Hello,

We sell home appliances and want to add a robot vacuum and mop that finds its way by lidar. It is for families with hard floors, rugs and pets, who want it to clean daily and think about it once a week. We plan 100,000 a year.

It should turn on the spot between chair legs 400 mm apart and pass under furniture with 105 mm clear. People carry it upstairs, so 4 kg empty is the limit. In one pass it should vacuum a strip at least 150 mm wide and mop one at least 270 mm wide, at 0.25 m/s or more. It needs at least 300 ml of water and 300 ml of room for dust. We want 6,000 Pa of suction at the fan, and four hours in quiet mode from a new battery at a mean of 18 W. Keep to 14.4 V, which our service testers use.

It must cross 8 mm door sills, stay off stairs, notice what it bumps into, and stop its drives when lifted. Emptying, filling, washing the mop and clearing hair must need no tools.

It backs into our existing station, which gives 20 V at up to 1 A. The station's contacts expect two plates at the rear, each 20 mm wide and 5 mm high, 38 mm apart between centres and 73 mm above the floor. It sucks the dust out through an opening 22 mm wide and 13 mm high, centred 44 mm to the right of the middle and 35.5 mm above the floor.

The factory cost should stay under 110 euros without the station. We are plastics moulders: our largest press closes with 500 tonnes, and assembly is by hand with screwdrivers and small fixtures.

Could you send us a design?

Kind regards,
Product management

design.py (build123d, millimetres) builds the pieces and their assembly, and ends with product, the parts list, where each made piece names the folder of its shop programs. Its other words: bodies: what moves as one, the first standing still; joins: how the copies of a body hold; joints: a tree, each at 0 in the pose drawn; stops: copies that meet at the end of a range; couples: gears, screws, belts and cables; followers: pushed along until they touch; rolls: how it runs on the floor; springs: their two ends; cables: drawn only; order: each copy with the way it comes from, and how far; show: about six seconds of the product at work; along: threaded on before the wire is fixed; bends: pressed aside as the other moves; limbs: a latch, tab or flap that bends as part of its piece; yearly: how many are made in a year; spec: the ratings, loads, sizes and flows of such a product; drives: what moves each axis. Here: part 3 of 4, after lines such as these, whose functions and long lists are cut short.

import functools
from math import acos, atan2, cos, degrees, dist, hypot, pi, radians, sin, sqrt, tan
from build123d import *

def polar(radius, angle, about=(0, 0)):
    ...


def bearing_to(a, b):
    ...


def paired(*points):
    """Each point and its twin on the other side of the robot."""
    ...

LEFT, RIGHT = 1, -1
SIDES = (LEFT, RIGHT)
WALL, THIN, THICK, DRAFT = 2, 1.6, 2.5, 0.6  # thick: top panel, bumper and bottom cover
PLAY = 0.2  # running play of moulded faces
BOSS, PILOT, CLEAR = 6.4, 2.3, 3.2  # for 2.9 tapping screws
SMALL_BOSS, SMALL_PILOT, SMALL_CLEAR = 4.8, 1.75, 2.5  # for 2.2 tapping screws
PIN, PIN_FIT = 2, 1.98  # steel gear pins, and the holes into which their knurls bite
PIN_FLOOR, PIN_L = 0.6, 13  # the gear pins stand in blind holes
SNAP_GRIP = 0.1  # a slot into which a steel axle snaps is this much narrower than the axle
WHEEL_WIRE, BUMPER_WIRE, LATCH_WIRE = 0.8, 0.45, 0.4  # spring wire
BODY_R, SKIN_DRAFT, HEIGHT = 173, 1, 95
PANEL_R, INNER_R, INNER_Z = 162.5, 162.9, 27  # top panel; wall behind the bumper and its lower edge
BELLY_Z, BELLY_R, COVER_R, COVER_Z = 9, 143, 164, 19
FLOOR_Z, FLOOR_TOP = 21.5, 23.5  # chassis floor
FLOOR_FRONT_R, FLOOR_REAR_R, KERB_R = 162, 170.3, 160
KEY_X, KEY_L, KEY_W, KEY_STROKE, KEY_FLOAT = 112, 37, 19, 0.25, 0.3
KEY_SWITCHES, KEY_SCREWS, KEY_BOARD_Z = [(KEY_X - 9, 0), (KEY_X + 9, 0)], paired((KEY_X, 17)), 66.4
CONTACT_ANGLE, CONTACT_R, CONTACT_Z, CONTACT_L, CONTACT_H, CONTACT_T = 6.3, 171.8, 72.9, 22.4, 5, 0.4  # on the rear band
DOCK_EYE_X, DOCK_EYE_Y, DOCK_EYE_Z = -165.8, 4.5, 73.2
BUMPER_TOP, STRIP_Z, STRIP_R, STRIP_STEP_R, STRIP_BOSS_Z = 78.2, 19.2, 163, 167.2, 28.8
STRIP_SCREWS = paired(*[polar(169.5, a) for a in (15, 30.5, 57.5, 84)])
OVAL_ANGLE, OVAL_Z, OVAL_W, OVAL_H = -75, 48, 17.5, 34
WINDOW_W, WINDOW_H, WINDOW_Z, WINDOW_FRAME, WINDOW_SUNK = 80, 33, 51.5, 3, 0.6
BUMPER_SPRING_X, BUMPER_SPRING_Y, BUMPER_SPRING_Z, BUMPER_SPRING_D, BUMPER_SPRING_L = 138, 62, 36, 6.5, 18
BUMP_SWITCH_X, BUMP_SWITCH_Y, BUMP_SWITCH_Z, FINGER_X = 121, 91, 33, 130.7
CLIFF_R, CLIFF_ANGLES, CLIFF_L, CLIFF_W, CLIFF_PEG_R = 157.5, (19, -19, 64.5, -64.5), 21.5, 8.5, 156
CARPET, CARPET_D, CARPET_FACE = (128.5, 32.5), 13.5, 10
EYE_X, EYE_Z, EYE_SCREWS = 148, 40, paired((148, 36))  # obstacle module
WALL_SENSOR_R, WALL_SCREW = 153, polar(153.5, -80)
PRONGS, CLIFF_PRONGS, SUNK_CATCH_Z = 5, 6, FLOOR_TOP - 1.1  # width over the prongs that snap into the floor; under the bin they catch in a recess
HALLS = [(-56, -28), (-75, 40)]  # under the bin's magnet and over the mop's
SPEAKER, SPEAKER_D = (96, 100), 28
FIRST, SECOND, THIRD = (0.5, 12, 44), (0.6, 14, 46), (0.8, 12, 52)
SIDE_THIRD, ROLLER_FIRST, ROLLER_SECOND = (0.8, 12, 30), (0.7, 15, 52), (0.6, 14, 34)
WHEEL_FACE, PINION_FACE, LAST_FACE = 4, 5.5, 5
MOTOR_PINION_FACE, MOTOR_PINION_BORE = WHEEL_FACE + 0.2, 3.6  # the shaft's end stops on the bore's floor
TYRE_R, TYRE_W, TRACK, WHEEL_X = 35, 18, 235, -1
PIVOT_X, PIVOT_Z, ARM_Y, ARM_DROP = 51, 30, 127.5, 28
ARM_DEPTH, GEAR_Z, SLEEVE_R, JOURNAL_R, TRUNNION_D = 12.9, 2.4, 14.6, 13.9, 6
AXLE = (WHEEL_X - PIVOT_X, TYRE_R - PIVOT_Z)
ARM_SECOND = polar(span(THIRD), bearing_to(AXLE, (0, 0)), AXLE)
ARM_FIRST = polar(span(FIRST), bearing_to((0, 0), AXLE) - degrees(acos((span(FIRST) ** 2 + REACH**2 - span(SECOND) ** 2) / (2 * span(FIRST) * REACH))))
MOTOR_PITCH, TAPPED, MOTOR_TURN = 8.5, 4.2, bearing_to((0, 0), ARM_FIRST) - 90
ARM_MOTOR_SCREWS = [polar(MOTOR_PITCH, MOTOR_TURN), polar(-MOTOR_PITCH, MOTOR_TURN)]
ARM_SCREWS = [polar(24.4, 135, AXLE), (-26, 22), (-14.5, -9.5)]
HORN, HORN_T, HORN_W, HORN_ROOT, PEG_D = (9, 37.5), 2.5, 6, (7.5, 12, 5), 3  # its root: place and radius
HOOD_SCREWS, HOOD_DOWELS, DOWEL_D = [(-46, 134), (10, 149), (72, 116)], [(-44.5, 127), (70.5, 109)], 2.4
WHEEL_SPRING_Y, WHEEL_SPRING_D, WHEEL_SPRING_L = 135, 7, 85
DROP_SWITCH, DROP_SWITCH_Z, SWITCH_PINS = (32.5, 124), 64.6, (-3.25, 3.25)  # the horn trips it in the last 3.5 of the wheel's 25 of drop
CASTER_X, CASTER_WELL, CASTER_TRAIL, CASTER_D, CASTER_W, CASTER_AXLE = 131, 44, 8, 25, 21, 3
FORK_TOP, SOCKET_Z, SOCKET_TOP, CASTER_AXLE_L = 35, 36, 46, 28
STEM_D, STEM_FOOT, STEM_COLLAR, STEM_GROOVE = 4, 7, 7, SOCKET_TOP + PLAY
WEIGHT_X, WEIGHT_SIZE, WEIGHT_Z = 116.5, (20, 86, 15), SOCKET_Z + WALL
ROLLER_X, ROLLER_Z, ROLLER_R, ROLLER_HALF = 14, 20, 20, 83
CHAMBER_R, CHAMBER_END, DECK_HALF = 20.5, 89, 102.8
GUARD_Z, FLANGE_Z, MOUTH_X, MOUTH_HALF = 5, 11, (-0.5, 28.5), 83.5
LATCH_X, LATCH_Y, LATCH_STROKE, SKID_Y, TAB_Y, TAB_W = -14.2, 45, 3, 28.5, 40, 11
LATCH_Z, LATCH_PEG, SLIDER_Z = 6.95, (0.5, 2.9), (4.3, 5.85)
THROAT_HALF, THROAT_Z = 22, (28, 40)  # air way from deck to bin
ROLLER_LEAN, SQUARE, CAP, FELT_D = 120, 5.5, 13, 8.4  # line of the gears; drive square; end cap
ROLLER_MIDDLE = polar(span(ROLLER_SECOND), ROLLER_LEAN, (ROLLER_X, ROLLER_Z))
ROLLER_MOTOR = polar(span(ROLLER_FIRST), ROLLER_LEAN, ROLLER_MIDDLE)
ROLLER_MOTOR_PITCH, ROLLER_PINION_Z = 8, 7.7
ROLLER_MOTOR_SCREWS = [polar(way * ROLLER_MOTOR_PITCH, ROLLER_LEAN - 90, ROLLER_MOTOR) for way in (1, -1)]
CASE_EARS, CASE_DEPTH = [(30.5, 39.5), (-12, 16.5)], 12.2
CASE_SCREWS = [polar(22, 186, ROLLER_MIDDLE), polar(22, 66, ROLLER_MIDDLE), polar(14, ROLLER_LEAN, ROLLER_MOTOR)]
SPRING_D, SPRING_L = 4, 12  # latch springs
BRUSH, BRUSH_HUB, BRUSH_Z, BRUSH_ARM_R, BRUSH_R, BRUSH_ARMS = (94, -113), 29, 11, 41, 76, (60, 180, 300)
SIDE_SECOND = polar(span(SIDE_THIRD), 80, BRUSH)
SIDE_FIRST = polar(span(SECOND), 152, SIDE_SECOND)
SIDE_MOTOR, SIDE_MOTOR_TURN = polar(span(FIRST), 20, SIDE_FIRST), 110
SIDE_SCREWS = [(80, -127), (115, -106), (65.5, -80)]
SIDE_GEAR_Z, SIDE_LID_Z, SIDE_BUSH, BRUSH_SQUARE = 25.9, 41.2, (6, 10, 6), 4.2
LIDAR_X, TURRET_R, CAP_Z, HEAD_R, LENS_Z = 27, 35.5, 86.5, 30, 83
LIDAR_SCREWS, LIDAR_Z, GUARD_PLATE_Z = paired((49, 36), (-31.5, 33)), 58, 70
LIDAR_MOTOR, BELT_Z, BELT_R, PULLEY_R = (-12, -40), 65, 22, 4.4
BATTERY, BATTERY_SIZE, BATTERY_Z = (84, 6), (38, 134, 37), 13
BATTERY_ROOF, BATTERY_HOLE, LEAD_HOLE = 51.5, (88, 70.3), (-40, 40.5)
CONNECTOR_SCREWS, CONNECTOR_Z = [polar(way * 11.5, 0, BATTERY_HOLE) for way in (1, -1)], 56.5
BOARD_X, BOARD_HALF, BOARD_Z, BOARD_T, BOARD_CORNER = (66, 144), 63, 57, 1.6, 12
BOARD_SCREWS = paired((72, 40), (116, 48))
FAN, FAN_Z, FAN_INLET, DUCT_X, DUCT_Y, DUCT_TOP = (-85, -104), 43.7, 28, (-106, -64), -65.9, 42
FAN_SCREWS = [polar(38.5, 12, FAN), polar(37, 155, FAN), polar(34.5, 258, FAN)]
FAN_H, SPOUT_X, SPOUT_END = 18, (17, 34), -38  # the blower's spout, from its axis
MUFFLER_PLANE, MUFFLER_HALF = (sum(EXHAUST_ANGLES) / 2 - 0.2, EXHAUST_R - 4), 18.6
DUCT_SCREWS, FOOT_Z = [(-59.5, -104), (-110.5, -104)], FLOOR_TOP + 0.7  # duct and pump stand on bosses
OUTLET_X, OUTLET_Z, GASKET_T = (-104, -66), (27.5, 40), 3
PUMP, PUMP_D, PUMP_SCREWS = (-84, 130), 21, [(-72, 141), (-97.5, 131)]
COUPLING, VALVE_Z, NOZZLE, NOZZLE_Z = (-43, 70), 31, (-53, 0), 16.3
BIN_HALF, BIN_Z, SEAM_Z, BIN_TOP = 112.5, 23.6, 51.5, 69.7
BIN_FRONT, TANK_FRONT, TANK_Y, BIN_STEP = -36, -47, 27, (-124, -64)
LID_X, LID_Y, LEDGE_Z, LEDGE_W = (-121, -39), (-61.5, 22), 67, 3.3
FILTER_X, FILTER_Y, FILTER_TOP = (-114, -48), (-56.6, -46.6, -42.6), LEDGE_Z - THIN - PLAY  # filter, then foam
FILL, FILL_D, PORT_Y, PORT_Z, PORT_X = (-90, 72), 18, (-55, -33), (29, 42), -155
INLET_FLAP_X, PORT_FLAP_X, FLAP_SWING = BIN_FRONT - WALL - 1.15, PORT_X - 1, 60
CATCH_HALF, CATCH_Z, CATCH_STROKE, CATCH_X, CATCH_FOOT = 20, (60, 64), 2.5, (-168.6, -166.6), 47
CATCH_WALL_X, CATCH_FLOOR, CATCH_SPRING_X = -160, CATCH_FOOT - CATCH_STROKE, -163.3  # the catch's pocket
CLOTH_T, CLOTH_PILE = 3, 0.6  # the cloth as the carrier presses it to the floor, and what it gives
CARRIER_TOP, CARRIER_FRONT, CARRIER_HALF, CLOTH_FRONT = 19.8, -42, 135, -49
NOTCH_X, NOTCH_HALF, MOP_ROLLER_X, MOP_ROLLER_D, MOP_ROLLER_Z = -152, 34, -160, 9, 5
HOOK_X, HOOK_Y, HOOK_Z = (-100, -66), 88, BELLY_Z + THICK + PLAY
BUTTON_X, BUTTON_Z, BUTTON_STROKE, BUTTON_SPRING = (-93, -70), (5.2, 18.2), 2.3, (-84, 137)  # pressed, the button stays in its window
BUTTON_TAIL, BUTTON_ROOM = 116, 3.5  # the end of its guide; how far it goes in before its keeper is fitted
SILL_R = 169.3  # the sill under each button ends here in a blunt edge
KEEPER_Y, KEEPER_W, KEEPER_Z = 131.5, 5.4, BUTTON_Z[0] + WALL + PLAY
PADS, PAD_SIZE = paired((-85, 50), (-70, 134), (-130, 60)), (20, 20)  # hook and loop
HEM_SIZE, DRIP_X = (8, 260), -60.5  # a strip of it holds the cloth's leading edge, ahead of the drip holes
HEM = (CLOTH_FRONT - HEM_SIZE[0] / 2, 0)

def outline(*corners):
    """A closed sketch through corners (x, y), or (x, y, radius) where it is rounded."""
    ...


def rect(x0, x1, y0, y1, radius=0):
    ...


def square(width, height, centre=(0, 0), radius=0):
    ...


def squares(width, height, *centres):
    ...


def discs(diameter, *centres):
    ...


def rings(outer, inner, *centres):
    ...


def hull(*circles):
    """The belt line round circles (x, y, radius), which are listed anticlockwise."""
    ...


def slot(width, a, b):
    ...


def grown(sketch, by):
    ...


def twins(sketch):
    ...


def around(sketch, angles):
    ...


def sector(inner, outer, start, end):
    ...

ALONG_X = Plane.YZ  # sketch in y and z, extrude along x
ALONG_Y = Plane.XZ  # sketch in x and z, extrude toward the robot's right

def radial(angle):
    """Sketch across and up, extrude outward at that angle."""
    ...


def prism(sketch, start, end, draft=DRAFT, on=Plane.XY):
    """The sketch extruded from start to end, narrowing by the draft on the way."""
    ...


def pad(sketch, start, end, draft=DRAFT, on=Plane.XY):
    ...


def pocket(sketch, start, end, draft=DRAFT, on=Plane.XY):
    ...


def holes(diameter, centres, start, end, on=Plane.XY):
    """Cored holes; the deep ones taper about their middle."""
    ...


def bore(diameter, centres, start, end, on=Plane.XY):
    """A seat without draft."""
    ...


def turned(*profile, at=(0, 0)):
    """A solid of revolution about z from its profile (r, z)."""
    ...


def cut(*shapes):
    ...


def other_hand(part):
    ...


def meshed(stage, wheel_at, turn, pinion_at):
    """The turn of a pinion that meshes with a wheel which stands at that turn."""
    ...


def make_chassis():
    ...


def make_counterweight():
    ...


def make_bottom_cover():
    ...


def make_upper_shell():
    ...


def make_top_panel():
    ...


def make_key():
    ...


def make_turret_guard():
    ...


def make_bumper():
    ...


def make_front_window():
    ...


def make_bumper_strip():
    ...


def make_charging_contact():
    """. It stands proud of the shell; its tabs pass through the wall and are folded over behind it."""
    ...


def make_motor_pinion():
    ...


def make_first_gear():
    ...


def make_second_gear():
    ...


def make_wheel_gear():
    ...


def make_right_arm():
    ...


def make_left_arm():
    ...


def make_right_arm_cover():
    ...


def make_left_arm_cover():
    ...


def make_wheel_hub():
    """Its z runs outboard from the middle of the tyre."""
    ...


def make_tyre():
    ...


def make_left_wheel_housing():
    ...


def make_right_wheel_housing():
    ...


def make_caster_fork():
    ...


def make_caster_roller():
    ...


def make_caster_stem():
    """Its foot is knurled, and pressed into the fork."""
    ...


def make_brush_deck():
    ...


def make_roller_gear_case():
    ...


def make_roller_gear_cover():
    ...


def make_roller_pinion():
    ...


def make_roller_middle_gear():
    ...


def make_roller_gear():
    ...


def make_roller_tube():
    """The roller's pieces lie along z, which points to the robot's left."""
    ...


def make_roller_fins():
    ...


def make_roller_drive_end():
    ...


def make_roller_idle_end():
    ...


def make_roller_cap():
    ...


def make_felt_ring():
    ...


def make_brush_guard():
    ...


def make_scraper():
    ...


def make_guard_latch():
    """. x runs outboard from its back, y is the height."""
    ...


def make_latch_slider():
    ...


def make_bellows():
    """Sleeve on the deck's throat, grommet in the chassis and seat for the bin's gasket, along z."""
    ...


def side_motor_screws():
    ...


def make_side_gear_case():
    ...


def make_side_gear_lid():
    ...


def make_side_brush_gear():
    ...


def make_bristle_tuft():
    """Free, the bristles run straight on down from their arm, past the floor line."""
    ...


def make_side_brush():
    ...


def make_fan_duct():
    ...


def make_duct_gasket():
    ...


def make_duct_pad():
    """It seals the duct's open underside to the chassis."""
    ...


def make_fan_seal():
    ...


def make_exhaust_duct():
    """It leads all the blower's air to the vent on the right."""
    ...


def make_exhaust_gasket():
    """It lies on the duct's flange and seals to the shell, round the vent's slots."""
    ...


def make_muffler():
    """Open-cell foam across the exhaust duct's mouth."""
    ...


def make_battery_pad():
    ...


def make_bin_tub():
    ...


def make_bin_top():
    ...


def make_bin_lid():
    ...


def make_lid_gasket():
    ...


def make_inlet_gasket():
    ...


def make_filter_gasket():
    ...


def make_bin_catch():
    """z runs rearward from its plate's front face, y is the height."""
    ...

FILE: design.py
def make_inlet_flap():
    with BuildPart() as flap:
        pad(rect(-THROAT_HALF - 2, THROAT_HALF + 2, THROAT_Z[0] - 1.5, THROAT_Z[1] + 8, 1), 0, 1, 0)
    return flap.part


def make_port_flap():
    with BuildPart() as flap:
        pad(rect(PORT_Y[0] - 2.5, PORT_Y[1] + 2.5, PORT_Z[0] - 2, PORT_Z[1] + 5.5, 1), 0, 1, 0)
    return flap.part


def make_filter_foam():
    with BuildPart() as foam:
        pad(rect(FILTER_X[0] + 2.3, FILTER_X[1] - 2.3, BIN_Z + WALL, FILTER_TOP, 1), 0, FILTER_Y[2] - FILTER_Y[1], 0)
    return foam.part


def make_fill_plug():
    r = FILL_D / 2
    with BuildPart() as plug:
        add(turned(
            (0.65, -5), (r - 0.6, -5), (r + 0.8, -3), (r + 0.3, -2.05), (r + 0.3, 0), (r + 3, 0), (r + 3, 1.8, 0.5), (r - 1.6, 1.8), (r - 1.8, -3.4),
            (0.65, -3.4),
        ))  # with a breather hole
        pad(square(1.6, FILL_D - 2, (4, 0)) & discs(FILL_D - 2), -3.4, 1.8, 0)  # pull tab
    return plug.part

# Mop


def carrier_plan(inset=0):
    r, corner = BODY_R - inset, (CLOTH_FRONT - 2 - inset, CARRIER_HALF - inset)
    horn = [corner, polar(r - 12, 110.4 + inset / 3), polar(r, 113.2 + inset / 4)]
    mirrored = [(x, -y) for x, y in horn]
    nose = [mirrored[0], (CARRIER_FRONT - inset, -corner[1]), (CARRIER_FRONT - inset, corner[1]), corner]
    edges = [
        Edge.make_three_point_arc(*horn), Edge.make_three_point_arc(horn[2], (-r, 0), mirrored[2]), Edge.make_three_point_arc(*mirrored[::-1]),
        *[Edge.make_line(a, b) for a, b in zip(nose, nose[1:])],
    ]
    return Sketch([Face(Wire(edges))])


def carrier_body(inset=0):
    bottom = CLOTH_T + inset
    return prism(carrier_plan(inset), CARRIER_TOP, bottom) & turned(
        (0, bottom), (BODY_R - inset - 5, bottom, 2), (BODY_R - inset + 0.2, bottom + 4, 4), (BODY_R - inset + 0.5, CARRIER_TOP), (0, CARRIER_TOP),
    )


def under_belly():
    """What the carrier must leave free for the robot above it."""
    ways = prism(twins(rect(-60, -30, 139, 142.6)), CARRIER_TOP + 1, BELLY_Z + 0.1)  # for the cover's lugs
    return turned(
        (0, BELLY_Z - 0.3), (BELLY_R + 1, BELLY_Z - 0.3), (COVER_R + 1.5, COVER_Z - 1.3), (FLOOR_REAR_R + 0.4, COVER_Z - 0.5),
        (FLOOR_REAR_R + 0.5, CARRIER_TOP + 1), (0, CARRIER_TOP + 1),
    ) + ways


def button_frame():
    return grown(rect(*BUTTON_X, *BUTTON_Z), 2 * PLAY)


def button_windows():
    return [prism(button_frame(), side * 161, side * 135, on=ALONG_Y) - prism(discs(2 * BODY_R - 15), 0, 30, 0) for side in SIDES]


def hook_windows():
    return prism(twins(rect(HOOK_X[0] - 0.1, HOOK_X[1] + 0.1, HOOK_Y + WALL - 0.2, HOOK_Y + 6.2)), CLOTH_T, HOOK_Z)


def roller_pocket():
    return prism(square(MOP_ROLLER_D + 1.6, 5.4, (MOP_ROLLER_X, 0)), CLOTH_T, MOP_ROLLER_Z + MOP_ROLLER_D / 2 + 0.7)


def make_mop_carrier():
    plate, seat = CLOTH_T + WALL, BUTTON_SPRING
    with BuildPart() as carrier:
        add(carrier_body())
        pad(sector(BODY_R - 1, BODY_R + 0.6, 170, 190), CARRIER_TOP, 12)  # raised field at the rear
        cut(carrier_body(WALL), under_belly())
        # inside: drip channel, ribs, hooks, seats for springs, magnet and roller
        pad(rect(DRIP_X - 3.4, NOZZLE[0] + 6, -112, 112, 2) - rect(DRIP_X - 2, NOZZLE[0] + 4.6, -110.6, 110.6, 1), plate, BELLY_Z - 0.3)
        pad(twins(rect(-136, DRIP_X - 2.5, 19.3, 20.7)), plate, BELLY_Z - 0.1)
        tail, nose = HOOK_X  # the hooks are pointed
        pad(twins(outline((tail, HOOK_Y), (nose - 4, HOOK_Y), (nose, HOOK_Y + 0.8), (nose, HOOK_Y + WALL), (tail, HOOK_Y + WALL))), plate, HOOK_Z + WALL)
        flange = outline((tail + 0.1, HOOK_Y + 1.2), (nose - 0.1, HOOK_Y + 1.2), (nose - 0.1, HOOK_Y + 2.2), (nose - 9, HOOK_Y + 6), (tail + 0.1, HOOK_Y + 6))
        pad(twins(flange), HOOK_Z, HOOK_Z + WALL, 0)
        pad(twins(square(4, WALL, (seat[0], seat[1] - 1))), plate, BELLY_Z + 2.4)
        inner = BUTTON_TAIL - BUTTON_ROOM
        pad(twins(rect(BUTTON_X[0] + 1.2, BUTTON_X[0] + 2.8, inner, 139) + rect(BUTTON_X[1] - 1.8, BUTTON_X[1] - 0.2, inner, 146)), plate, KEEPER_Z)
        pad(discs(8.6, HALLS[1]), plate, plate + 3)
        pad(square(MOP_ROLLER_D + 4.8, 8.6, (MOP_ROLLER_X, 0)) + square(5.4, 15.4, (MOP_ROLLER_X, 0)), plate - 1, MOP_ROLLER_Z + MOP_ROLLER_D / 2 + 0.7 + THIN)
        bore(6.1, [HALLS[1]], plate + 3, plate)
        holes(2, [(DRIP_X, y) for y in range(-100, 101, 40)], CLOTH_T, plate)
        pocket(squares(PAD_SIZE[0] + 0.4, PAD_SIZE[1] + 0.4, *PADS) + square(HEM_SIZE[0] + 0.4, HEM_SIZE[1] + 0.4, HEM), CLOTH_T, CLOTH_T + 0.8, 0)
        cut(roller_pocket(), hook_windows(), *button_windows())
        pocket(rect(*BUTTON_X, -BODY_R, BODY_R) - discs(2 * SILL_R), CLOTH_T, BUTTON_Z[0])
        pocket(square(PIN - SNAP_GRIP, 12.2, (MOP_ROLLER_X, 0)), CLOTH_T, MOP_ROLLER_Z, 0)  # the roller's pin snaps in
        bore(PIN, [(MOP_ROLLER_X, MOP_ROLLER_Z)], -6.1, 6.1, ALONG_Y)
        pocket(rect(CARRIER_FRONT - 4.6, CARRIER_FRONT - 3, -CARRIER_HALF + 3, CARRIER_HALF - 3), CLOTH_T, CLOTH_T + 0.7, 0)  # groove ahead of the cloth
    return carrier.part


def button_dimples():
    """An arrow of ten dimples that points the way the mop comes off."""
    middle = sum(BUTTON_Z) / 2
    return [(-87 + 2.7 * column, middle + 2.5 * (k - column / 2)) for column in range(4) for k in range(column + 1)]


@functools.cache
def make_left_mop_button():
    low, face, (x, y) = BUTTON_Z[0], BODY_R + 0.2, BUTTON_SPRING
    with BuildPart() as button:
        side = rect(*BUTTON_X, 100, 200)
        pad(side & rings(2 * face, 2 * face - 4.8), low, BUTTON_Z[1])
        pad(side & discs(5, polar(face - 1.7, 114.9)), low, BUTTON_Z[1])  # finger ridge
        pad(rect(BUTTON_X[0] + 3, BUTTON_X[1] - 2, BUTTON_TAIL, 200) & discs(2 * face - 2), low, low + WALL, 0)  # tail
        pad(
            (rect(x - 3.5, x - 2.2, y + 4, 200) + rect(x + 2.2, x + 3.5, y + 4, 200) + rect(x - 3.5, x + 3.5, y + SPRING_L - 1, 200)) & discs(2 * face - 2),
            low + 1, low + 6,
        )
        tooth, back = BUTTON_X[1] - 5, KEEPER_Y + KEEPER_W / 2 + BUTTON_STROKE  # its lead-in slants by 22 degrees, and its back stops on the keeper
        pad(outline((tooth, back), (tooth + 3, back), (tooth + 3, 140), (tooth, 141.2)), low + 1, 12.4)
        pocket(rect(x - 2.15, x + 2.15, y - WALL, y + BUTTON_ROOM), low, low + WALL, 0)
        for at_x, at_z in button_dimples():
            at_y = sqrt(face**2 - at_x**2)
            bore(1.5, [(at_x, at_z)], -at_y - 2, -at_y + 0.9, ALONG_Y)
    return button.part


def make_right_mop_button():
    return other_hand(make_left_mop_button())


def make_button_keeper():
    """. It bridges the two ribs between which a button's tail slides."""
    left, right = BUTTON_X[0] + 1.1, BUTTON_X[1] - 0.1
    with BuildPart() as keeper:
        pad(rect(left - THIN, right + THIN, -KEEPER_W / 2, KEEPER_W / 2, 0.5), -1.2, THIN, 0)
        pocket(rect(left, right, -3, 3), -1.2, 0, 0)
    return keeper.part


def make_mop_roller():
    with BuildPart() as roller:
        add(turned((PIN / 2 + 0.1, -2.4), (MOP_ROLLER_D / 2, -2.4, 1), (MOP_ROLLER_D / 2, 2.4, 1), (PIN / 2 + 0.1, 2.4)))
    return roller.part


def make_mop_cloth():
    notch = outline((NOTCH_X, -NOTCH_HALF, 8), (NOTCH_X, NOTCH_HALF, 8), (NOTCH_X - 24, NOTCH_HALF + 20), (NOTCH_X - 24, -NOTCH_HALF - 20))
    with BuildPart() as cloth:
        pad((carrier_plan(2.5) & rect(-200, CLOTH_FRONT, -200, 200)) - notch, 0, CLOTH_T + CLOTH_PILE, 0)
    return cloth.part




def coil(outer, wire, length):
    with BuildPart() as spring:
        pad(rings(outer, outer - 2 * wire), 0, length, 0)
    return spring.part


def make_wheel_spring():
    return coil(WHEEL_SPRING_D, WHEEL_WIRE, WHEEL_SPRING_L)


def make_bumper_spring():
    return coil(BUMPER_SPRING_D, BUMPER_WIRE, BUMPER_SPRING_L)


def make_latch_spring():
    return coil(SPRING_D, LATCH_WIRE, SPRING_L)


def make_button_spring():
    return coil(SPRING_D, LATCH_WIRE, SPRING_L - 1)


# Circuit boards


def board_corners():
    (x0, x1), y, c = BOARD_X, BOARD_HALF, BOARD_CORNER
    return [(x0, -y), (x1 - c, -y), (x1, c - y), (x1, y - c), (x1 - c, y), (x0, y)]


def make_main_board():
    with BuildPart() as board:
        pad(outline(*board_corners()) - discs(SMALL_CLEAR, *BOARD_SCREWS), 0, BOARD_T, 0)
    return board.part


def key_board_corners():
    return [(KEY_X - 18, -21), (KEY_X + 16, -21), (KEY_X + 16, 21), (KEY_X - 18, 21)]


def make_key_board():
    with BuildPart() as board:
        pad(outline(*key_board_corners()) - discs(SMALL_CLEAR, *KEY_SCREWS), 0, BOARD_T, 0)
    return board.part




def pan_screw(d, length, head, height, point):
    with BuildPart() as screw:
        add(turned(
            (0, -length), (d / 2 - min(point / 2, d / 2 - 0.3), -length), (d / 2, point - length), (d / 2, 0), (head / 2, 0),
            (head / 2, 0.58 * height), (0.33 * head, height), (0, height),
        ))
        pocket(square(0.55 * head, 0.12 * head) + square(0.12 * head, 0.55 * head), height, 0.3 * height, 0)
    return screw.part


def make_screw():
    return pan_screw(2.9, 9.5, 5.5, 2.4, 2.3)


def make_long_screw():
    return pan_screw(2.9, 13, 5.5, 2.4, 2.3)


def make_weight_screw():
    return pan_screw(2.9, 22, 5.5, 2.4, 2.3)


def make_small_screw():
    return pan_screw(2.2, 6.5, 4.2, 1.8, 1.8)


def make_motor_screw():
    return pan_screw(2.5, 5, 5, 2.1, 0.3)


def make_wheel_motor_screw():
    return pan_screw(3, 5, 5.6, 2.4, 0.36)


def make_switch_screw():
    return pan_screw(1.7, 10, 3.2, 1.4, 1.36)


def make_countersunk_screw():
    with BuildPart() as screw:
        add(turned((0, -8), (0.4, -8), (1.1, -6.6), (1.1, -1), (2.1, 0), (0, 0)))
        pocket(square(2.2, 0.5) + square(0.5, 2.2), 0, -0.9, 0)
    return screw.part


def dowel(d, length):
    with BuildPart() as pin:
        pad(discs(d), 0, length, 0)
        chamfer(pin.edges().filter_by(GeomType.CIRCLE), 0.2)
    return pin.part


def make_gear_pin():
    return dowel(PIN, PIN_L)


def make_side_gear_pin():
    return dowel(PIN, 16)


def make_mop_roller_pin():
    return dowel(PIN, 12)


def make_roller_pin():
    return dowel(4, 12)


def make_caster_axle():
    return dowel(CASTER_AXLE, CASTER_AXLE_L)


def collar(outer, inner, height):
    with BuildPart() as ring:
        pad(rings(outer, inner), 0, height, 0)
    return ring.part


def make_axle_bearing_inner():
    return collar(10.6, 8, 5)


def make_axle_bearing_outer():
    return collar(16, 10.7, 5)


def make_drive_bearing_inner():
    return collar(12.9, 10, 5)


def make_drive_bearing_outer():
    return collar(19, 13, 5)


def make_idle_bearing_inner():
    return collar(5.6, 4, 4)


def make_idle_bearing_outer():
    return collar(9, 6.1, 4)


def make_side_brush_bush():
    return collar(SIDE_BUSH[1], SIDE_BUSH[0], SIDE_BUSH[2])


def make_stem_clip():
    with BuildPart() as clip:
        pad(discs(7) - discs(3.2) - outline((0, -1.35), (4, -1.9), (4, 1.9), (0, 1.35)), 0, 0.6, 0)
    return clip.part


def make_magnet():
    with BuildPart() as magnet:
        pad(discs(6), 0, 3, 0)
    return magnet.part


def motor_can(d, length, boss, shaft, pitch=None, thread=2.5):
    """A brushed motor with its face on z = 0 and its can below."""
    with BuildPart() as motor:
        pad(discs(d), 0, 3 - length, 0)
        fillet(motor.edges().group_by(Axis.Z)[-1], 0.9)
        pad(discs(d - 1), 3 - length, -length, 0)  # end cap
        pad(discs(boss[0]), 0, boss[1], 0)
        pad(discs(boss[0]), -length, -length - 1.2, 0)
        pad(square(0.4, 2.6, (0.33 * d, 0)) + square(0.4, 2.6, (-0.33 * d, 0)), -length, -length - 2.5, 0)  # terminals
        bore(shaft + 0.06, [(0, 0)], boss[1], -length - 1.2)
        if pitch:
            bore(thread, [(pitch, 0), (-pitch, 0)], 0, -TAPPED)
    return motor.part


def motor_shaft(d, front, back):
    with BuildPart() as shaft:
        pad(discs(d), -back, front, 0)
        chamfer(shaft.edges().filter_by(GeomType.CIRCLE), 0.2)
    return shaft.part


def make_wheel_motor():
    with BuildPart() as motor:
        add(motor_can(24.4, 30.8, (6.4, THIN), 2, MOTOR_PITCH, 3))
        pad(rings(21, 4), -32.3, -33.3, 0)  # encoder board with two Hall chips
        pad(around(square(1.5, 3, (7.5, 0)), (60, 150)), -33.3, -35.5, 0)
    return motor.part


def make_wheel_motor_rotor():
    with BuildPart() as rotor:
        add(motor_shaft(2, GEAR_Z + MOTOR_PINION_BORE, 36))
        pad(discs(11), -33.8, -36, 0)  # magnet disc
    return rotor.part


def make_roller_motor():
    return motor_can(27.7, 37.8, (10, 2), 2.3, ROLLER_MOTOR_PITCH)


def make_roller_motor_rotor():
    return motor_shaft(2.3, ROLLER_PINION_Z + MOTOR_PINION_BORE, 39)


def make_side_motor():
    return motor_can(32, 19.5, (6.4, THIN), 2, MOTOR_PITCH)


def make_side_motor_rotor():
    return motor_shaft(2, GEAR_Z + MOTOR_PINION_BORE, 20.7)


SWITCH_T, SWITCH_HINGE, SWITCH_FREE, SWITCH_SWING = 5.8, (-5.4, 5.3), 22, 21  # bumper and horn drive the lever's tip to 5.8 from the holes


def make_switch_case():
    with BuildPart() as case:
        pad(rect(-6.4, 6.4, -1.5, 5, 0.4), 0, SWITCH_T, 0)
        pad(Sketch([square(0.5, 3.6, (x, -3.2)).face() for x in (-5.08, 0, 5.08)]), 2.3, 3.5, 0)  # terminals
        bore(2, [(x, 0) for x in SWITCH_PINS], 0, SWITCH_T)
        pocket(rect(-2.8, -0.2, 2.2, 5.1) + discs(1.3, SWITCH_HINGE), 1.2, 4.6, 0)
    return case.part


def make_switch_lever():
    """Its origin is its hinge."""
    with BuildPart() as lever:
        pad(discs(1.2) + rect(0, 10.8, -0.15, 0.15).rotate(Axis.Z, SWITCH_FREE), 1.3, 4.5, 0)
        pad(outline((3.1, -0.6), (4.7, -0.6), polar(5, SWITCH_FREE), polar(3.3, SWITCH_FREE)), 2.1, 3.7, 0)  # plunger
    return lever.part


def make_tact_switch():
    with BuildPart() as switch:
        pad(square(6, 6), 0, 3.5, 0)
        pad(around(square(1.6, 0.7, (3.7, 2.25)) + square(1.6, 0.7, (3.7, -2.25)), (0, 180)), 0, 0.3, 0)
        bore(3.6, [(0, 0)], 3.5, 2.2)
    return switch.part


def make_tact_button():
    with BuildPart() as button:
        pad(discs(3.5), 2.5, 5, 0)
    return button.part


def make_lidar_base():
    centre = (LIDAR_X, 0)
    with BuildPart() as base:
        plate = hull((*centre, 33), (*LIDAR_SCREWS[2], 4.5), (*LIDAR_SCREWS[3], 4.5), (*LIDAR_MOTOR, 14))
        pad(plate + [slot(9, at, centre) for at in LIDAR_SCREWS[:2]], LIDAR_Z, LIDAR_Z + WALL, 0)
        pad(rings(62, 59, centre) - hull((*centre, BELT_R + 3), (*LIDAR_MOTOR, PULLEY_R + 3)), LIDAR_Z + WALL, GUARD_PLATE_Z - 1, 0)
        pad(rings(30, 18, centre), LIDAR_Z + WALL, GUARD_PLATE_Z, 0)  # hub with bearing, power coil and optical link
        pad(square(14, 18, (LIDAR_X + 22, -12)), LIDAR_Z, LIDAR_Z - 4, 0)  # socket
        bore(CLEAR, LIDAR_SCREWS, LIDAR_Z, LIDAR_Z + WALL)
        bore(6.1, [LIDAR_MOTOR], LIDAR_Z, LIDAR_Z + WALL)
    return base.part


def make_lidar_head():
    with BuildPart() as head:
        add(turned(
            (15.1, BELT_Z - 3), (BELT_R + 0.8, BELT_Z - 3), (BELT_R + 0.8, BELT_Z - 1.1), (BELT_R - 1, BELT_Z - 1.1), (BELT_R - 1, BELT_Z + 1.1),
            (BELT_R + 0.8, BELT_Z + 1.1), (BELT_R + 0.8, 73), (HEAD_R, 73), (HEAD_R, HEIGHT - 4, 2), (0, HEIGHT - 4), (0, GUARD_PLATE_Z + 0.1),
            (15.1, GUARD_PLATE_Z + 0.1),
        ))
        pocket(slot(8, (-4, LENS_Z), (4, LENS_Z)), HEAD_R + 1, HEAD_R - 4, 0, radial(-69))  # receiver
        bore(6, [(2, LENS_Z)], HEAD_R, HEAD_R - 7, radial(-69))
        bore(8, [(0, LENS_Z)], HEAD_R + 1, HEAD_R - 5, radial(-136))  # laser
    return head.part


def make_lidar_motor():
    return motor_can(24.4, 12.3, (6, 1.2), 2)


def make_lidar_pulley():
    z = BELT_Z - LIDAR_Z
    with BuildPart() as pulley:
        add(motor_shaft(2, z, 13.5))
        add(turned(
            (0, z - 2.4), (PULLEY_R + 0.8, z - 2.4), (PULLEY_R + 0.8, z - 1.1), (PULLEY_R - 1, z - 1.1), (PULLEY_R - 1, z + 1.1),
            (PULLEY_R + 0.8, z + 1.1), (PULLEY_R + 0.8, z + 2.4), (0, z + 2.4),
        ))
    return pulley.part


def make_lidar_belt():
    path = hull((LIDAR_X, 0, BELT_R), (*LIDAR_MOTOR, PULLEY_R)).face().outer_wire().translate((0, 0, BELT_Z))
    with BuildPart() as belt:
        add(Solid.sweep(Face(Wire.make_circle(1, Plane(path @ 0, z_dir=path % 0))), path))
    return belt.part


def volute(inset=0):
    return hull((0, 0, 30 - inset), (3, 1.5, 31 - inset)) + rect(SPOUT_X[0] + inset, SPOUT_X[1] - inset, SPOUT_END - inset, 1.5)


def make_blower():
    ears = [(x - FAN[0], y - FAN[1]) for x, y in FAN_SCREWS]
    with BuildPart() as blower:
        pad(volute(), 0, FAN_H, 0)
        fillet(blower.edges().group_by(Axis.Z)[-1].filter_by(GeomType.CIRCLE), 1)
        pad(discs(36), FAN_H, 23, 0)  # motor
        pad(outline((-15, -9, 2), (13, -13, 2), (16, 8, 2), (-8, 15, 2)), 23, 24.6, 0)  # its driver board
        for ear in ears:
            pad(slot(9, ear, (0, 0)), 1.5, 3.5, 0)
        pocket(volute(1.5), 1.5, 16.5, 0)
        bore(FAN_INLET, [(0, 0)], 0, 1.5)
        bore(5.2, ears, 1, 4)
        bore(3.06, [(0, 0)], 16, 24.6)
    return blower.part


def make_impeller():
    with BuildPart() as impeller:
        pad(rings(52, FAN_INLET - 2), 2.2, 3.2, 0)
        pad(around(outline((13.5, 0), (19, 7), (21.5, 13.6), (20.7, 14), (18.2, 7.4), (13.2, 0.9)), range(0, 360, 40)), 3.2, 14.6, 0)
        pad(discs(52), 14.6, 15.8, 0)
        pad(discs(3), 10, 24.6, 0)
    return impeller.part


def make_fan_mount():
    with BuildPart() as grommet:
        add(turned((1.5, 0), (3.7, 0), (3.7, 1.5), (2.6, 1.5), (2.6, 3.5), (3.7, 3.5), (3.7, 5), (1.5, 5)))
    return grommet.part


PUMP_PORTS, PUMP_PORT_X, PUMP_PORT_Z = (PUMP[1] - 4, PUMP[1] + 4), PUMP[0] + 17, 52


def make_pump():
    with BuildPart() as pump:
        pad(discs(PUMP_D - 1, PUMP), FOOT_Z, 45, 0)
        for at in PUMP_SCREWS:
            pad(slot(7, at, polar(6, bearing_to(PUMP, at), PUMP)), FOOT_Z, FOOT_Z + WALL, 0)
        pad(square(PUMP_D, PUMP_D, PUMP, 4), 45, 57, 0)
        pad(rings(3, 1.8, *[(y, PUMP_PORT_Z) for y in PUMP_PORTS]), PUMP[0] + 8, PUMP_PORT_X, 0, ALONG_X)
        bore(SMALL_CLEAR, PUMP_SCREWS, FOOT_Z, FOOT_Z + WALL)
    return pump.part


def prongs(width, root, catch, x=0):
    """Two barbed prongs that snap through a hole in the chassis and catch at that height."""
    half, tip = width / 2, catch + (1 if catch > root else -1)
    prong = [(half - 0.7, root), (half, root), (half, catch), (half + 0.4, catch), (half - 0.2, tip), (half - 0.7, tip)]
    for way in (1, -1):
        pad(outline(*[(way * y, z) for y, z in prong]), x - 1.5, x + 1.5, 0, ALONG_X)


def elbow(spout, length, shoulder, catch):
    """A hose elbow: the tube goes on the nipple that points along +y, and two prongs draw its shoulder onto the chassis."""
    with BuildPart() as fitting:
        Box(5, 5, 5)
        pad(discs(3), 0, -8, 0, ALONG_Y)
        pad(discs(3), 0, -length, 0, spout)
        pad(square(5, 2.4), 0, shoulder, 0)
        prongs(PRONGS, 0, catch)
        bore(1.8, [(0, 0)], 0.9, -8, ALONG_Y)
        bore(1.7, [(0, 0)], 0.5, -length, spout)
    return fitting.part


def make_tank_valve():
    """Its slit shuts by itself when the bin is drawn off the coupling's spout."""
    with BuildPart() as valve:
        add(turned((1.9, -0.9), (4.6, -0.9), (4.6, 0.15), (3.7, 0.15), (3.7, 2.3), (4.3, 2.3), (4.1, 3.2), (2.4, 3.2), (2, 5), (1.35, 5), (1.35, 4), (1.7, 3.2), (1.7, 0)))
    return valve.part


def make_tank_coupling():
    return elbow(ALONG_X, 9.5, FLOOR_TOP - VALVE_Z, FLOOR_Z - VALVE_Z)


def make_drip_nozzle():
    return elbow(Plane.XY, 7.2, FLOOR_Z - NOZZLE_Z, SUNK_CATCH_Z - NOZZLE_Z)


def make_battery():
    """Eight 18650 cells, two by two by two, in a shrink sleeve."""
    with BuildPart() as pack:
        pad(square(BATTERY_SIZE[0], BATTERY_SIZE[2], (0, BATTERY_SIZE[2] / 2), 9), -BATTERY_SIZE[1] / 2, BATTERY_SIZE[1] / 2, 0, ALONG_Y)
    return pack.part


def make_battery_connector():
    """Its three sprung contacts reach through the well's roof onto the pack, which thus comes out once the bottom cover is off."""
    x, y = BATTERY_HOLE
    with BuildPart() as connector:
        pad(square(15.4, 5.4, BATTERY_HOLE, 2), BATTERY_ROOF, CONNECTOR_Z, 0)
        pad(slot(6, *CONNECTOR_SCREWS), CONNECTOR_Z, CONNECTOR_Z + WALL, 0)
        pad(discs(2.4, (x - 4, y), (x, y), (x + 4, y)), BATTERY_ROOF, BATTERY_Z + BATTERY_SIZE[2], 0)
        bore(SMALL_CLEAR, CONNECTOR_SCREWS, CONNECTOR_Z, CONNECTOR_Z + WALL)
    return connector.part


def make_cliff_sensor():
    inner, outer = CLIFF_R - CLIFF_W / 2, CLIFF_R + CLIFF_W / 2
    with BuildPart() as sensor:
        pad(outline((inner, 13.9), (outer, 17.5), (outer, FLOOR_Z), (inner, FLOOR_Z)), -CLIFF_L / 2, CLIFF_L / 2, 0, ALONG_Y)
        pocket(outline((inner, 13), (outer, 17), (outer, 18.1), (inner, 14.5)), -1.8, -1, 0, ALONG_Y)  # between sender and receiver
        pad(square(3, 3.4, (CLIFF_PEG_R, 0)), FLOOR_Z, FLOOR_TOP + 3, 0)  # socket
        pocket(twins(square(3.6, 1.6, (CLIFF_PEG_R, CLIFF_PRONGS / 2 - 0.4))), FLOOR_Z, FLOOR_Z - 4, 0)
        prongs(CLIFF_PRONGS, FLOOR_Z - 4, FLOOR_TOP, CLIFF_PEG_R)
    return sensor.part


def make_carpet_sensor():
    with BuildPart() as sensor:
        pad(discs(CARPET_FACE), BELLY_Z + 2.5, FLOOR_TOP + 3, 0)
    return sensor.part


def make_carpet_sensor_boot():
    inner, outer, top = CARPET_FACE / 2, CARPET_D / 2, FLOOR_TOP + 2
    neck = outer + 0.4  # squeezed by a sixth in the chassis' hole
    with BuildPart() as boot:
        add(turned(
            (inner, BELLY_Z + 1.5), (outer, BELLY_Z + 1.5), (outer, FLOOR_Z - 1.5), (outer + 1.2, FLOOR_Z - 1.5), (outer + 1.2, FLOOR_Z), (neck, FLOOR_Z),
            (neck, top), (neck + 0.3, top), (outer - 0.3, top + 1.5), (inner, top + 1.5),
        ))
    return boot.part


def make_wall_sensor():
    back, ear = WALL_SENSOR_R, polar(hypot(*WALL_SCREW), bearing_to((0, 0), WALL_SCREW) - OVAL_ANGLE)
    with BuildPart() as sensor:
        pad(slot(11.5, (0, OVAL_Z - 10.6), (0, OVAL_Z + 10.6)), back + 2, INNER_R + 2, 0, ALONG_X)
        chamfer(sensor.edges().group_by(Axis.X)[-1], 0.6)
        pad(rect(back, back + 2, -8, 8), FLOOR_TOP, 58, 0)
        pad(slot(5.4, ear, (back + 1.2, -2)), FLOOR_TOP, FLOOR_TOP + 1.5, 0)
        pad(discs(3, (back + 0.5, 0)), FLOOR_Z, FLOOR_TOP + 1, 0)
        bore(SMALL_CLEAR, [ear], FLOOR_TOP, FLOOR_TOP + 2)
    return sensor.part


def make_obstacle_module():
    with BuildPart() as module:
        pad(rect(EYE_X, EYE_X + 10, -30, 30, 1), EYE_Z, EYE_Z + 23, 0)
        pad(slot(7, *EYE_SCREWS), EYE_Z, EYE_Z + WALL, 0)
        bore(CLEAR, EYE_SCREWS, EYE_Z, EYE_Z + WALL)
        bore(7, [(y, WINDOW_Z) for y in (-22, 0, 22)], EYE_X + 10, EYE_X + 8, ALONG_X)  # camera between two line lasers
    return module.part


def make_hall_sensor():
    with BuildPart() as sensor:
        pad(square(9, 7), FLOOR_Z, FLOOR_Z - 4.5, 0)
        pocket(twins(square(3.6, 1.6, (0, PRONGS / 2 - 0.4))), FLOOR_Z, FLOOR_Z - 3.5, 0)
        prongs(PRONGS, FLOOR_Z - 3.5, SUNK_CATCH_Z)
    return sensor.part


def make_dock_receiver():
    with BuildPart() as receiver:
        pad(discs(3), 0, 6.5, 0)
        fillet(receiver.edges().group_by(Axis.Z)[-1], 1.2)
    return receiver.part


def make_speaker():
    with BuildPart() as speaker:
        add(turned((0, 1.5), (5, 1.5), (12, 0.3), (12, 0), (SPEAKER_D / 2, 0), (SPEAKER_D / 2, 2), (8, 3), (8, 5), (0, 5)))
    return speaker.part


def make_filter():
    frame, depth = rect(*FILTER_X, BIN_Z + WALL, FILTER_TOP), FILTER_Y[1] - FILTER_Y[0]
    with BuildPart() as cassette:
        pad(frame - grown(frame, -WALL), 0, depth, 0)
        folds = [(FILTER_X[0] + 1.5 + 3.15 * k, 0.8 + 7.4 * (k % 2)) for k in range(21)]
        pad(outline(*folds, *[(x, z + 0.8) for x, z in reversed(folds)]), -BIN_Z - WALL - 1, 1 - FILTER_TOP, 0, ALONG_Y)  # pleats
        pad(square(14, THIN, (sum(FILTER_X) / 2, FILTER_TOP + THIN / 2)), 2.4, -13.6, 0)  # pull tab, which reaches over the foam
    return cassette.part


def make_cloth_pad():
    with BuildPart() as tape:
        pad(square(*PAD_SIZE), 0, 0.8, 0)
    return tape.part


def make_hem_strip():
    with BuildPart() as tape:
        pad(square(*HEM_SIZE), 0, 0.8, 0)
    return tape.part


# Places

UP, DOWN, FORWARD, BACK = (0, 0, 1), (0, 0, -1), (1, 0, 0), (-1, 0, 0)


def facing(point, way, turn=0):
    """At point, with z along way and x forward (or to the left, if way runs fore and aft)."""
    return Plane(point, x_dir=(0, 1, 0) if way[0] else FORWARD, z_dir=way).location * Rot(Z=turn)


def upright(at, z, turn=0, flip=False):
    return Pos(*at, z) * Rot(Z=turn) * Rot(X=180 * flip)


def on_arm(side, at=(0, 0), z=0, turn=0, flip=False):
    return facing((PIVOT_X, side * ARM_Y, PIVOT_Z), (0, side, 0)) * upright((at[0], -side * at[1]), z, -side * turn, flip)


def on_case(at=(0, 0), z=0, turn=0, flip=False):
    return facing((0, CHAMBER_END, 0), (0, 1, 0)) * upright((at[0], -at[1]), z, -turn, flip)


def on_roller(y, side=LEFT):
    return facing((ROLLER_X, y, ROLLER_Z), (0, side, 0))


def on_contact(side):
    return Rot(Z=-side * CONTACT_ANGLE) * facing((-CONTACT_R, 0, CONTACT_Z), FORWARD)


def drop_switch(side):
    return upright((DROP_SWITCH[0], side * DROP_SWITCH[1]), DROP_SWITCH_Z + SWITCH_T * (side == LEFT), 90 * side, side == LEFT)


def bump_switch(side):
    return upright((BUMP_SWITCH_X, side * BUMP_SWITCH_Y), BUMP_SWITCH_Z + SWITCH_T * (side == LEFT), 90 * side, side == LEFT)


def spot(place, point=(0, 0, 0)):
    return list((place * Pos(*point)).position)


def pointing(place, way=UP):
    return list(Vector(spot(place, way)) - place.position)


ROLLER = (ROLLER_X, ROLLER_Z)
STACK = WHEEL_FACE + PINION_FACE
ARM_TURNS = [meshed(THIRD, AXLE, 0, ARM_SECOND)]
ARM_TURNS += [meshed(SECOND, ARM_SECOND, ARM_TURNS[0], ARM_FIRST)]
ARM_TURNS += [meshed(FIRST, ARM_FIRST, ARM_TURNS[1], (0, 0))]
SIDE_TURNS = [meshed(SIDE_THIRD, BRUSH, 0, SIDE_SECOND)]
SIDE_TURNS += [meshed(SECOND, SIDE_SECOND, SIDE_TURNS[0], SIDE_FIRST)]
SIDE_TURNS += [meshed(FIRST, SIDE_FIRST, SIDE_TURNS[1], SIDE_MOTOR)]
ROLLER_TURNS = [meshed(ROLLER_SECOND, ROLLER, 0, ROLLER_MIDDLE)]
ROLLER_TURNS += [meshed(ROLLER_FIRST, ROLLER_MIDDLE, ROLLER_TURNS[0], ROLLER_MOTOR)]
SPRING_END = PIVOT_X + HORN[0] - PEG_D / 2
LATCH_SPRING_Z, CATCH_MIDDLE, BUTTON_SPRING_Z = LATCH_Z + SPRING_D / 2, sum(CATCH_X) / 2, BUTTON_Z[0] + WALL + SPRING_D / 2
FOUR_CLIFFS = [Rot(Z=angle) for angle in CLIFF_ANGLES]

if __name__ == "__main__":
    screw, long_screw, small_screw, switch_screw = make_screw(), make_long_screw(), make_small_screw(), make_switch_screw()
    sunk_screw, motor_screw, gear_pin, latch_spring = make_countersunk_screw(), make_motor_screw(), make_gear_pin(), make_latch_spring()
    motor_pinion, first_gear, second_gear = make_motor_pinion(), make_first_gear(), make_second_gear()
    switch_case, switch_lever = make_switch_case(), make_switch_lever()

    def copies(piece, places):
        return [place * piece for place in places]

    assembly = Compound(children=[
        Location() * make_chassis(),  # Chassis-1
        Location() * make_bottom_cover(),  # Bottom cover-1
        Location() * make_upper_shell(),  # Upper shell-1
        Location() * make_top_panel(),  # Top panel-1

        Location() * make_key(),  # Key-1
        Location() * make_turret_guard(),  # Turret guard-1
        Location() * make_bumper(),  # Bumper-1
        Location() * make_bumper_strip(),  # Bumper strip-1
        Location() * make_front_window(),  # Front window-1
        *copies(make_bumper_spring(), [facing((BUMPER_SPRING_X, side * BUMPER_SPRING_Y, BUMPER_SPRING_Z), FORWARD) for side in SIDES]),  # Bumper spring
        *copies(make_charging_contact(), map(on_contact, SIDES)),  # Charging contact
        on_arm(LEFT) * make_left_arm(),  # Left arm-1
        on_arm(RIGHT) * make_right_arm(),  # Right arm-1
        on_arm(LEFT) * make_left_arm_cover(),  # Left arm cover-1
        on_arm(RIGHT) * make_right_arm_cover(),  # Right arm cover-1
        Location() * make_left_wheel_housing(),  # Left wheel housing-1
        Location() * make_right_wheel_housing(),  # Right wheel housing-1
        *copies(make_wheel_motor(), [on_arm(side, turn=MOTOR_TURN) for side in SIDES]),  # Wheel motor
        *copies(make_wheel_motor_rotor(), [on_arm(side) for side in SIDES]),  # Wheel motor rotor
        *copies(motor_pinion, [on_arm(side, z=GEAR_Z, turn=ARM_TURNS[2]) for side in SIDES]),  # Motor pinion
        *copies(first_gear, [on_arm(side, ARM_FIRST, GEAR_Z, ARM_TURNS[1]) for side in SIDES]),  # First gear
        *copies(second_gear, [on_arm(side, ARM_SECOND, GEAR_Z + STACK, ARM_TURNS[0], True) for side in SIDES]),  # Second gear
        *copies(make_wheel_gear(), [on_arm(side, AXLE) for side in SIDES]),  # Wheel gear
        *copies(gear_pin, [on_arm(side, at, PIN_FLOOR) for side in SIDES for at in (ARM_FIRST, ARM_SECOND)]),  # Gear pin
        *copies(make_axle_bearing_inner(), [on_arm(side, AXLE, -1, flip=True) for side in SIDES]),  # Axle bearing inner
        *copies(make_axle_bearing_outer(), [on_arm(side, AXLE, -1, flip=True) for side in SIDES]),  # Axle bearing outer
        *copies(make_wheel_hub(), [on_arm(side, AXLE, TRACK / 2 - ARM_Y) for side in SIDES]),  # Wheel hub
        *copies(make_tyre(), [on_arm(side, AXLE, TRACK / 2 - ARM_Y) for side in SIDES]),  # Tyre
        *copies(make_wheel_spring(), [facing((SPRING_END, side * WHEEL_SPRING_Y, PIVOT_Z + HORN[1]), BACK) for side in SIDES]),  # Wheel spring
        *copies(switch_case, [*map(drop_switch, SIDES), *map(bump_switch, SIDES)]),  # Switch case
        *copies(switch_lever, [place(side) * Pos(*SWITCH_HINGE) for place in (drop_switch, bump_switch) for side in SIDES]),  # Switch lever
        Pos(CASTER_X) * make_caster_fork(),  # Caster fork-1
        Pos(CASTER_X) * make_caster_stem(),  # Caster stem-1
        Pos(CASTER_X, 0, STEM_GROOVE + 0.02) * make_stem_clip(),  # Stem clip-1
        facing((CASTER_X - CASTER_TRAIL, 0, CASTER_D / 2), (0, 1, 0)) * make_caster_roller(),  # Caster roller-1
        facing((CASTER_X - CASTER_TRAIL, -CASTER_AXLE_L / 2, CASTER_D / 2), (0, 1, 0)) * make_caster_axle(),  # Caster axle-1
        Location() * make_brush_deck(),  # Brush deck-1
        Location() * make_brush_guard(),  # Brush guard-1
        facing((MOUTH_X[0], 0, GUARD_Z), (0, -1, 0)) * make_scraper(),  # Scraper-1
        *copies(make_guard_latch(), [Plane((LATCH_X, side * LATCH_Y, 0), x_dir=(0, side, 0), z_dir=(side, 0, 0)).location for side in SIDES]),  # Guard latch
        *copies(make_latch_slider(), [upright((LATCH_X, side * LATCH_Y), 0, 90 * side) for side in SIDES]),  # Latch slider
        *copies(latch_spring, [facing((LATCH_X, side * LATCH_Y, LATCH_SPRING_Z), (0, -side, 0)) for side in SIDES]),  # Latch spring
        facing((0, 0, 0), FORWARD) * make_bellows(),  # Bellows-1
        on_case() * make_roller_gear_case(),  # Roller gear case-1
        on_case() * make_roller_gear_cover(),  # Roller gear cover-1
        on_case(ROLLER_MOTOR, turn=ROLLER_LEAN - 90) * make_roller_motor(),  # Roller motor-1
        on_case(ROLLER_MOTOR) * make_roller_motor_rotor(),  # Roller motor rotor-1
        on_case(ROLLER_MOTOR, ROLLER_PINION_Z, ROLLER_TURNS[1]) * make_roller_pinion(),  # Roller pinion-1
        on_case(ROLLER_MIDDLE, GEAR_Z + STACK, ROLLER_TURNS[0], True) * make_roller_middle_gear(),  # Roller middle gear-1
        on_case(ROLLER_MIDDLE, PIN_FLOOR) * gear_pin,  # Gear pin-5
        on_case(ROLLER) * make_roller_gear(),  # Roller gear-1
        on_case(ROLLER, WALL, flip=True) * make_drive_bearing_inner(),  # Drive bearing inner-1
        on_case(ROLLER, WALL, flip=True) * make_drive_bearing_outer(),  # Drive bearing outer-1
        on_roller(0) * make_roller_tube(),  # Roller tube-1
        on_roller(0) * make_roller_fins(),  # Roller fins-1
        on_roller(ROLLER_HALF) * make_roller_drive_end(),  # Roller drive end-1
        on_roller(-ROLLER_HALF, RIGHT) * make_roller_idle_end(),  # Roller idle end-1
        *copies(make_felt_ring(), [on_roller(side * (ROLLER_HALF + 1.4), side) for side in SIDES]),  # Felt ring
        on_roller(4 - ROLLER_HALF, RIGHT) * make_roller_pin(),  # Roller pin-1
        on_roller(-3 - ROLLER_HALF, RIGHT) * make_idle_bearing_inner(),  # Idle bearing inner-1
        on_roller(-3 - ROLLER_HALF, RIGHT) * make_idle_bearing_outer(),  # Idle bearing outer-1
        on_roller(-2 - ROLLER_HALF, RIGHT) * make_roller_cap(),  # Roller cap-1
        Location() * make_side_gear_case(),  # Side gear case-1
        Location() * make_side_gear_lid(),  # Side gear lid-1
        upright(SIDE_MOTOR, SIDE_LID_Z + THIN, SIDE_MOTOR_TURN, True) * make_side_motor(),  # Side motor-1
        upright(SIDE_MOTOR, SIDE_LID_Z + THIN, flip=True) * make_side_motor_rotor(),  # Side motor rotor-1
        upright(SIDE_MOTOR, SIDE_GEAR_Z + LAST_FACE + STACK, SIDE_TURNS[2], True) * motor_pinion,  # Motor pinion-3
        upright(SIDE_FIRST, SIDE_GEAR_Z + LAST_FACE + STACK, SIDE_TURNS[1], True) * first_gear,  # First gear-3
        upright(SIDE_SECOND, SIDE_GEAR_Z + STACK, SIDE_TURNS[0], True) * second_gear,  # Second gear-3
        *copies(make_side_gear_pin(), [upright(SIDE_FIRST, SIDE_GEAR_Z + 0.9), upright(SIDE_SECOND, FLOOR_TOP + PIN_FLOOR)]),  # Side gear pin
        upright(BRUSH, 0) * make_side_brush_gear(),  # Side brush gear-1
        upright(BRUSH, SIDE_GEAR_Z - PLAY, flip=True) * make_side_brush_bush(),  # Side brush bush-1
        upright(BRUSH, 0) * make_side_brush(),  # Side brush-1
        *copies(make_bristle_tuft(), [upright(BRUSH, 0, angle) for angle in BRUSH_ARMS]),  # Bristle tuft
        Location() * make_lidar_base(),  # Lidar base-1
        Pos(LIDAR_X) * make_lidar_head(),  # Lidar head-1
        upright(LIDAR_MOTOR, LIDAR_Z) * make_lidar_motor(),  # Lidar motor-1
        upright(LIDAR_MOTOR, LIDAR_Z) * make_lidar_pulley(),  # Lidar pulley-1
        Location() * make_lidar_belt(),  # Lidar belt-1
        Location() * make_fan_duct(),  # Fan duct-1
        facing((0, DUCT_Y + GASKET_T - 0.1, 0), (0, -1, 0)) * make_duct_gasket(),  # Duct gasket-1
        Pos(Z=FLOOR_TOP) * make_duct_pad(),  # Duct pad-1
        upright(FAN, DUCT_TOP) * make_fan_seal(),  # Fan seal-1
        upright(FAN, FAN_Z) * make_blower(),  # Blower-1
        upright(FAN, FAN_Z) * make_impeller(),  # Impeller-1
        *copies(make_fan_mount(), [upright(at, FAN_Z) for at in FAN_SCREWS]),  # Fan mount
        Location() * make_exhaust_duct(),  # Exhaust duct-1
        Location() * make_exhaust_gasket(),  # Exhaust gasket-1
        radial(MUFFLER_PLANE[0]).offset(MUFFLER_PLANE[1]).location * make_muffler(),  # Muffler-1
        Pos(Z=WEIGHT_Z) * make_counterweight(),  # Counterweight-1
        Location() * make_pump(),  # Pump-1
        upright(COUPLING, VALVE_Z) * make_tank_coupling(),  # Tank coupling-1
        upright(NOZZLE, NOZZLE_Z) * make_drip_nozzle(),  # Drip nozzle-1
        upright(BATTERY, BATTERY_Z) * make_battery(),  # Battery-1
        Location() * make_battery_connector(),  # Battery connector-1
        *copies(make_battery_pad(), [upright(BATTERY, BELLY_Z + THICK), upright(BATTERY, BATTERY_ROOF - 2)]),  # Battery pad
        Pos(Z=BOARD_Z) * make_main_board(),  # Main board-1
        Pos(Z=KEY_BOARD_Z) * make_key_board(),  # Key board-1
        *copies(make_tact_switch(), [upright(at, KEY_BOARD_Z + BOARD_T) for at in KEY_SWITCHES]),  # Tact switch
        *copies(make_tact_button(), [upright(at, KEY_BOARD_Z + BOARD_T) for at in KEY_SWITCHES]),  # Tact button
        *copies(make_cliff_sensor(), FOUR_CLIFFS),  # Cliff sensor
        upright(CARPET, 0) * make_carpet_sensor(),  # Carpet sensor-1
        upright(CARPET, 0) * make_carpet_sensor_boot(),  # Carpet sensor boot-1
        Rot(Z=OVAL_ANGLE) * make_wall_sensor(),  # Wall sensor-1
        Location() * make_obstacle_module(),  # Obstacle module-1
        *copies(make_hall_sensor(), [upright(at, 0) for at in HALLS]),  # Hall sensor
        *copies(make_dock_receiver(), [facing((DOCK_EYE_X, side * DOCK_EYE_Y, DOCK_EYE_Z), BACK) for side in SIDES]),  # Dock receiver
        upright(SPEAKER, FLOOR_TOP + 2) * make_speaker(),  # Speaker-1
        Location() * make_bin_tub(),  # Bin tub-1
        Location() * make_bin_top(),  # Bin top-1
        Location() * make_bin_lid(),  # Bin lid-1
        Pos(Z=LEDGE_Z) * make_lid_gasket(),  # Lid gasket-1
        Plane((CATCH_X[1], 0, 0), x_dir=(0, -1, 0), z_dir=BACK).location * make_bin_catch(),  # Bin catch-1
        upright((CATCH_SPRING_X, 0), CATCH_FLOOR) * latch_spring,  # Latch spring-3
        facing((INLET_FLAP_X, 0, 0), FORWARD) * make_inlet_flap(),  # Inlet flap-1
        facing((PORT_FLAP_X, 0, 0), FORWARD) * make_port_flap(),  # Port flap-1
        facing((0, FILTER_Y[1], 0), (0, -1, 0)) * make_filter(),  # Filter-1
        facing((0, FILTER_Y[0], 0), (0, -1, 0)) * make_filter_gasket(),  # Filter gasket-1
        facing((BIN_FRONT - PLAY, 0, 0), FORWARD) * make_inlet_gasket(),  # Inlet gasket-1
        facing((0, FILTER_Y[2], 0), (0, -1, 0)) * make_filter_foam(),  # Filter foam-1
        upright(FILL, BIN_TOP - WALL) * make_fill_plug(),  # Fill plug-1
        facing((TANK_FRONT, COUPLING[1], VALVE_Z), BACK) * make_tank_valve(),  # Tank valve-1
        *copies(make_magnet(), [upright(HALLS[0], BIN_Z + WALL), upright(HALLS[1], CLOTH_T + WALL)]),  # Magnet
        Location() * make_mop_carrier(),  # Mop carrier-1
        Location() * make_left_mop_button(),  # Left mop button-1
        Location() * make_right_mop_button(),  # Right mop button-1
        *copies(make_button_spring(), [facing((BUTTON_SPRING[0], side * BUTTON_SPRING[1], BUTTON_SPRING_Z), (0, side, 0)) for side in SIDES]),  # Button spring
        *copies(make_button_keeper(), [Pos(0, side * KEEPER_Y, KEEPER_Z) for side in SIDES]),  # Button keeper
        facing((MOP_ROLLER_X, 0, MOP_ROLLER_Z), (0, 1, 0)) * make_mop_roller(),  # Mop roller-1
        facing((MOP_ROLLER_X, -6, MOP_ROLLER_Z), (0, 1, 0)) * make_mop_roller_pin(),  # Mop roller pin-1
        *copies(make_cloth_pad(), [upright(at, CLOTH_T) for at in PADS]),  # Cloth pad
        upright(HEM, CLOTH_T) * make_hem_strip(),  # Hem strip-1
        Location() * make_mop_cloth(),  # Mop cloth-1
        *copies(screw, [on_arm(side, AXLE, -14.2 - WALL, flip=True) for side in SIDES]),  # Wheel screw
        *copies(make_wheel_motor_screw(), [on_arm(side, at, THIN) for side in SIDES for at in ARM_MOTOR_SCREWS]),  # Wheel motor screw
        *copies(motor_screw, [on_case(at, WALL) for at in ROLLER_MOTOR_SCREWS]),  # Motor screw
        *copies(motor_screw, [upright(at, SIDE_LID_Z, flip=True) for at in side_motor_screws()]),  # Motor screw
        *copies(sunk_screw, [on_arm(side, at, ARM_DEPTH + THIN) for side in SIDES for at in ARM_SCREWS]),  # Countersunk screw
        *copies(sunk_screw, [on_case(at, CASE_DEPTH + THIN) for at in CASE_SCREWS]),  # Countersunk screw
        *copies(sunk_screw, [upright(at, STRIP_Z, flip=True) for at in STRIP_SCREWS]),  # Countersunk screw
        *copies(screw, [on_case(at, WALL) for at in CASE_EARS]),  # Module screw
        *copies(screw, [upright(at, PIVOT_Z + WALL) for at in paired(*HOOD_SCREWS)]),  # Module screw
        *copies(screw, [upright(at, SIDE_LID_Z + THIN) for at in SIDE_SCREWS]),  # Module screw
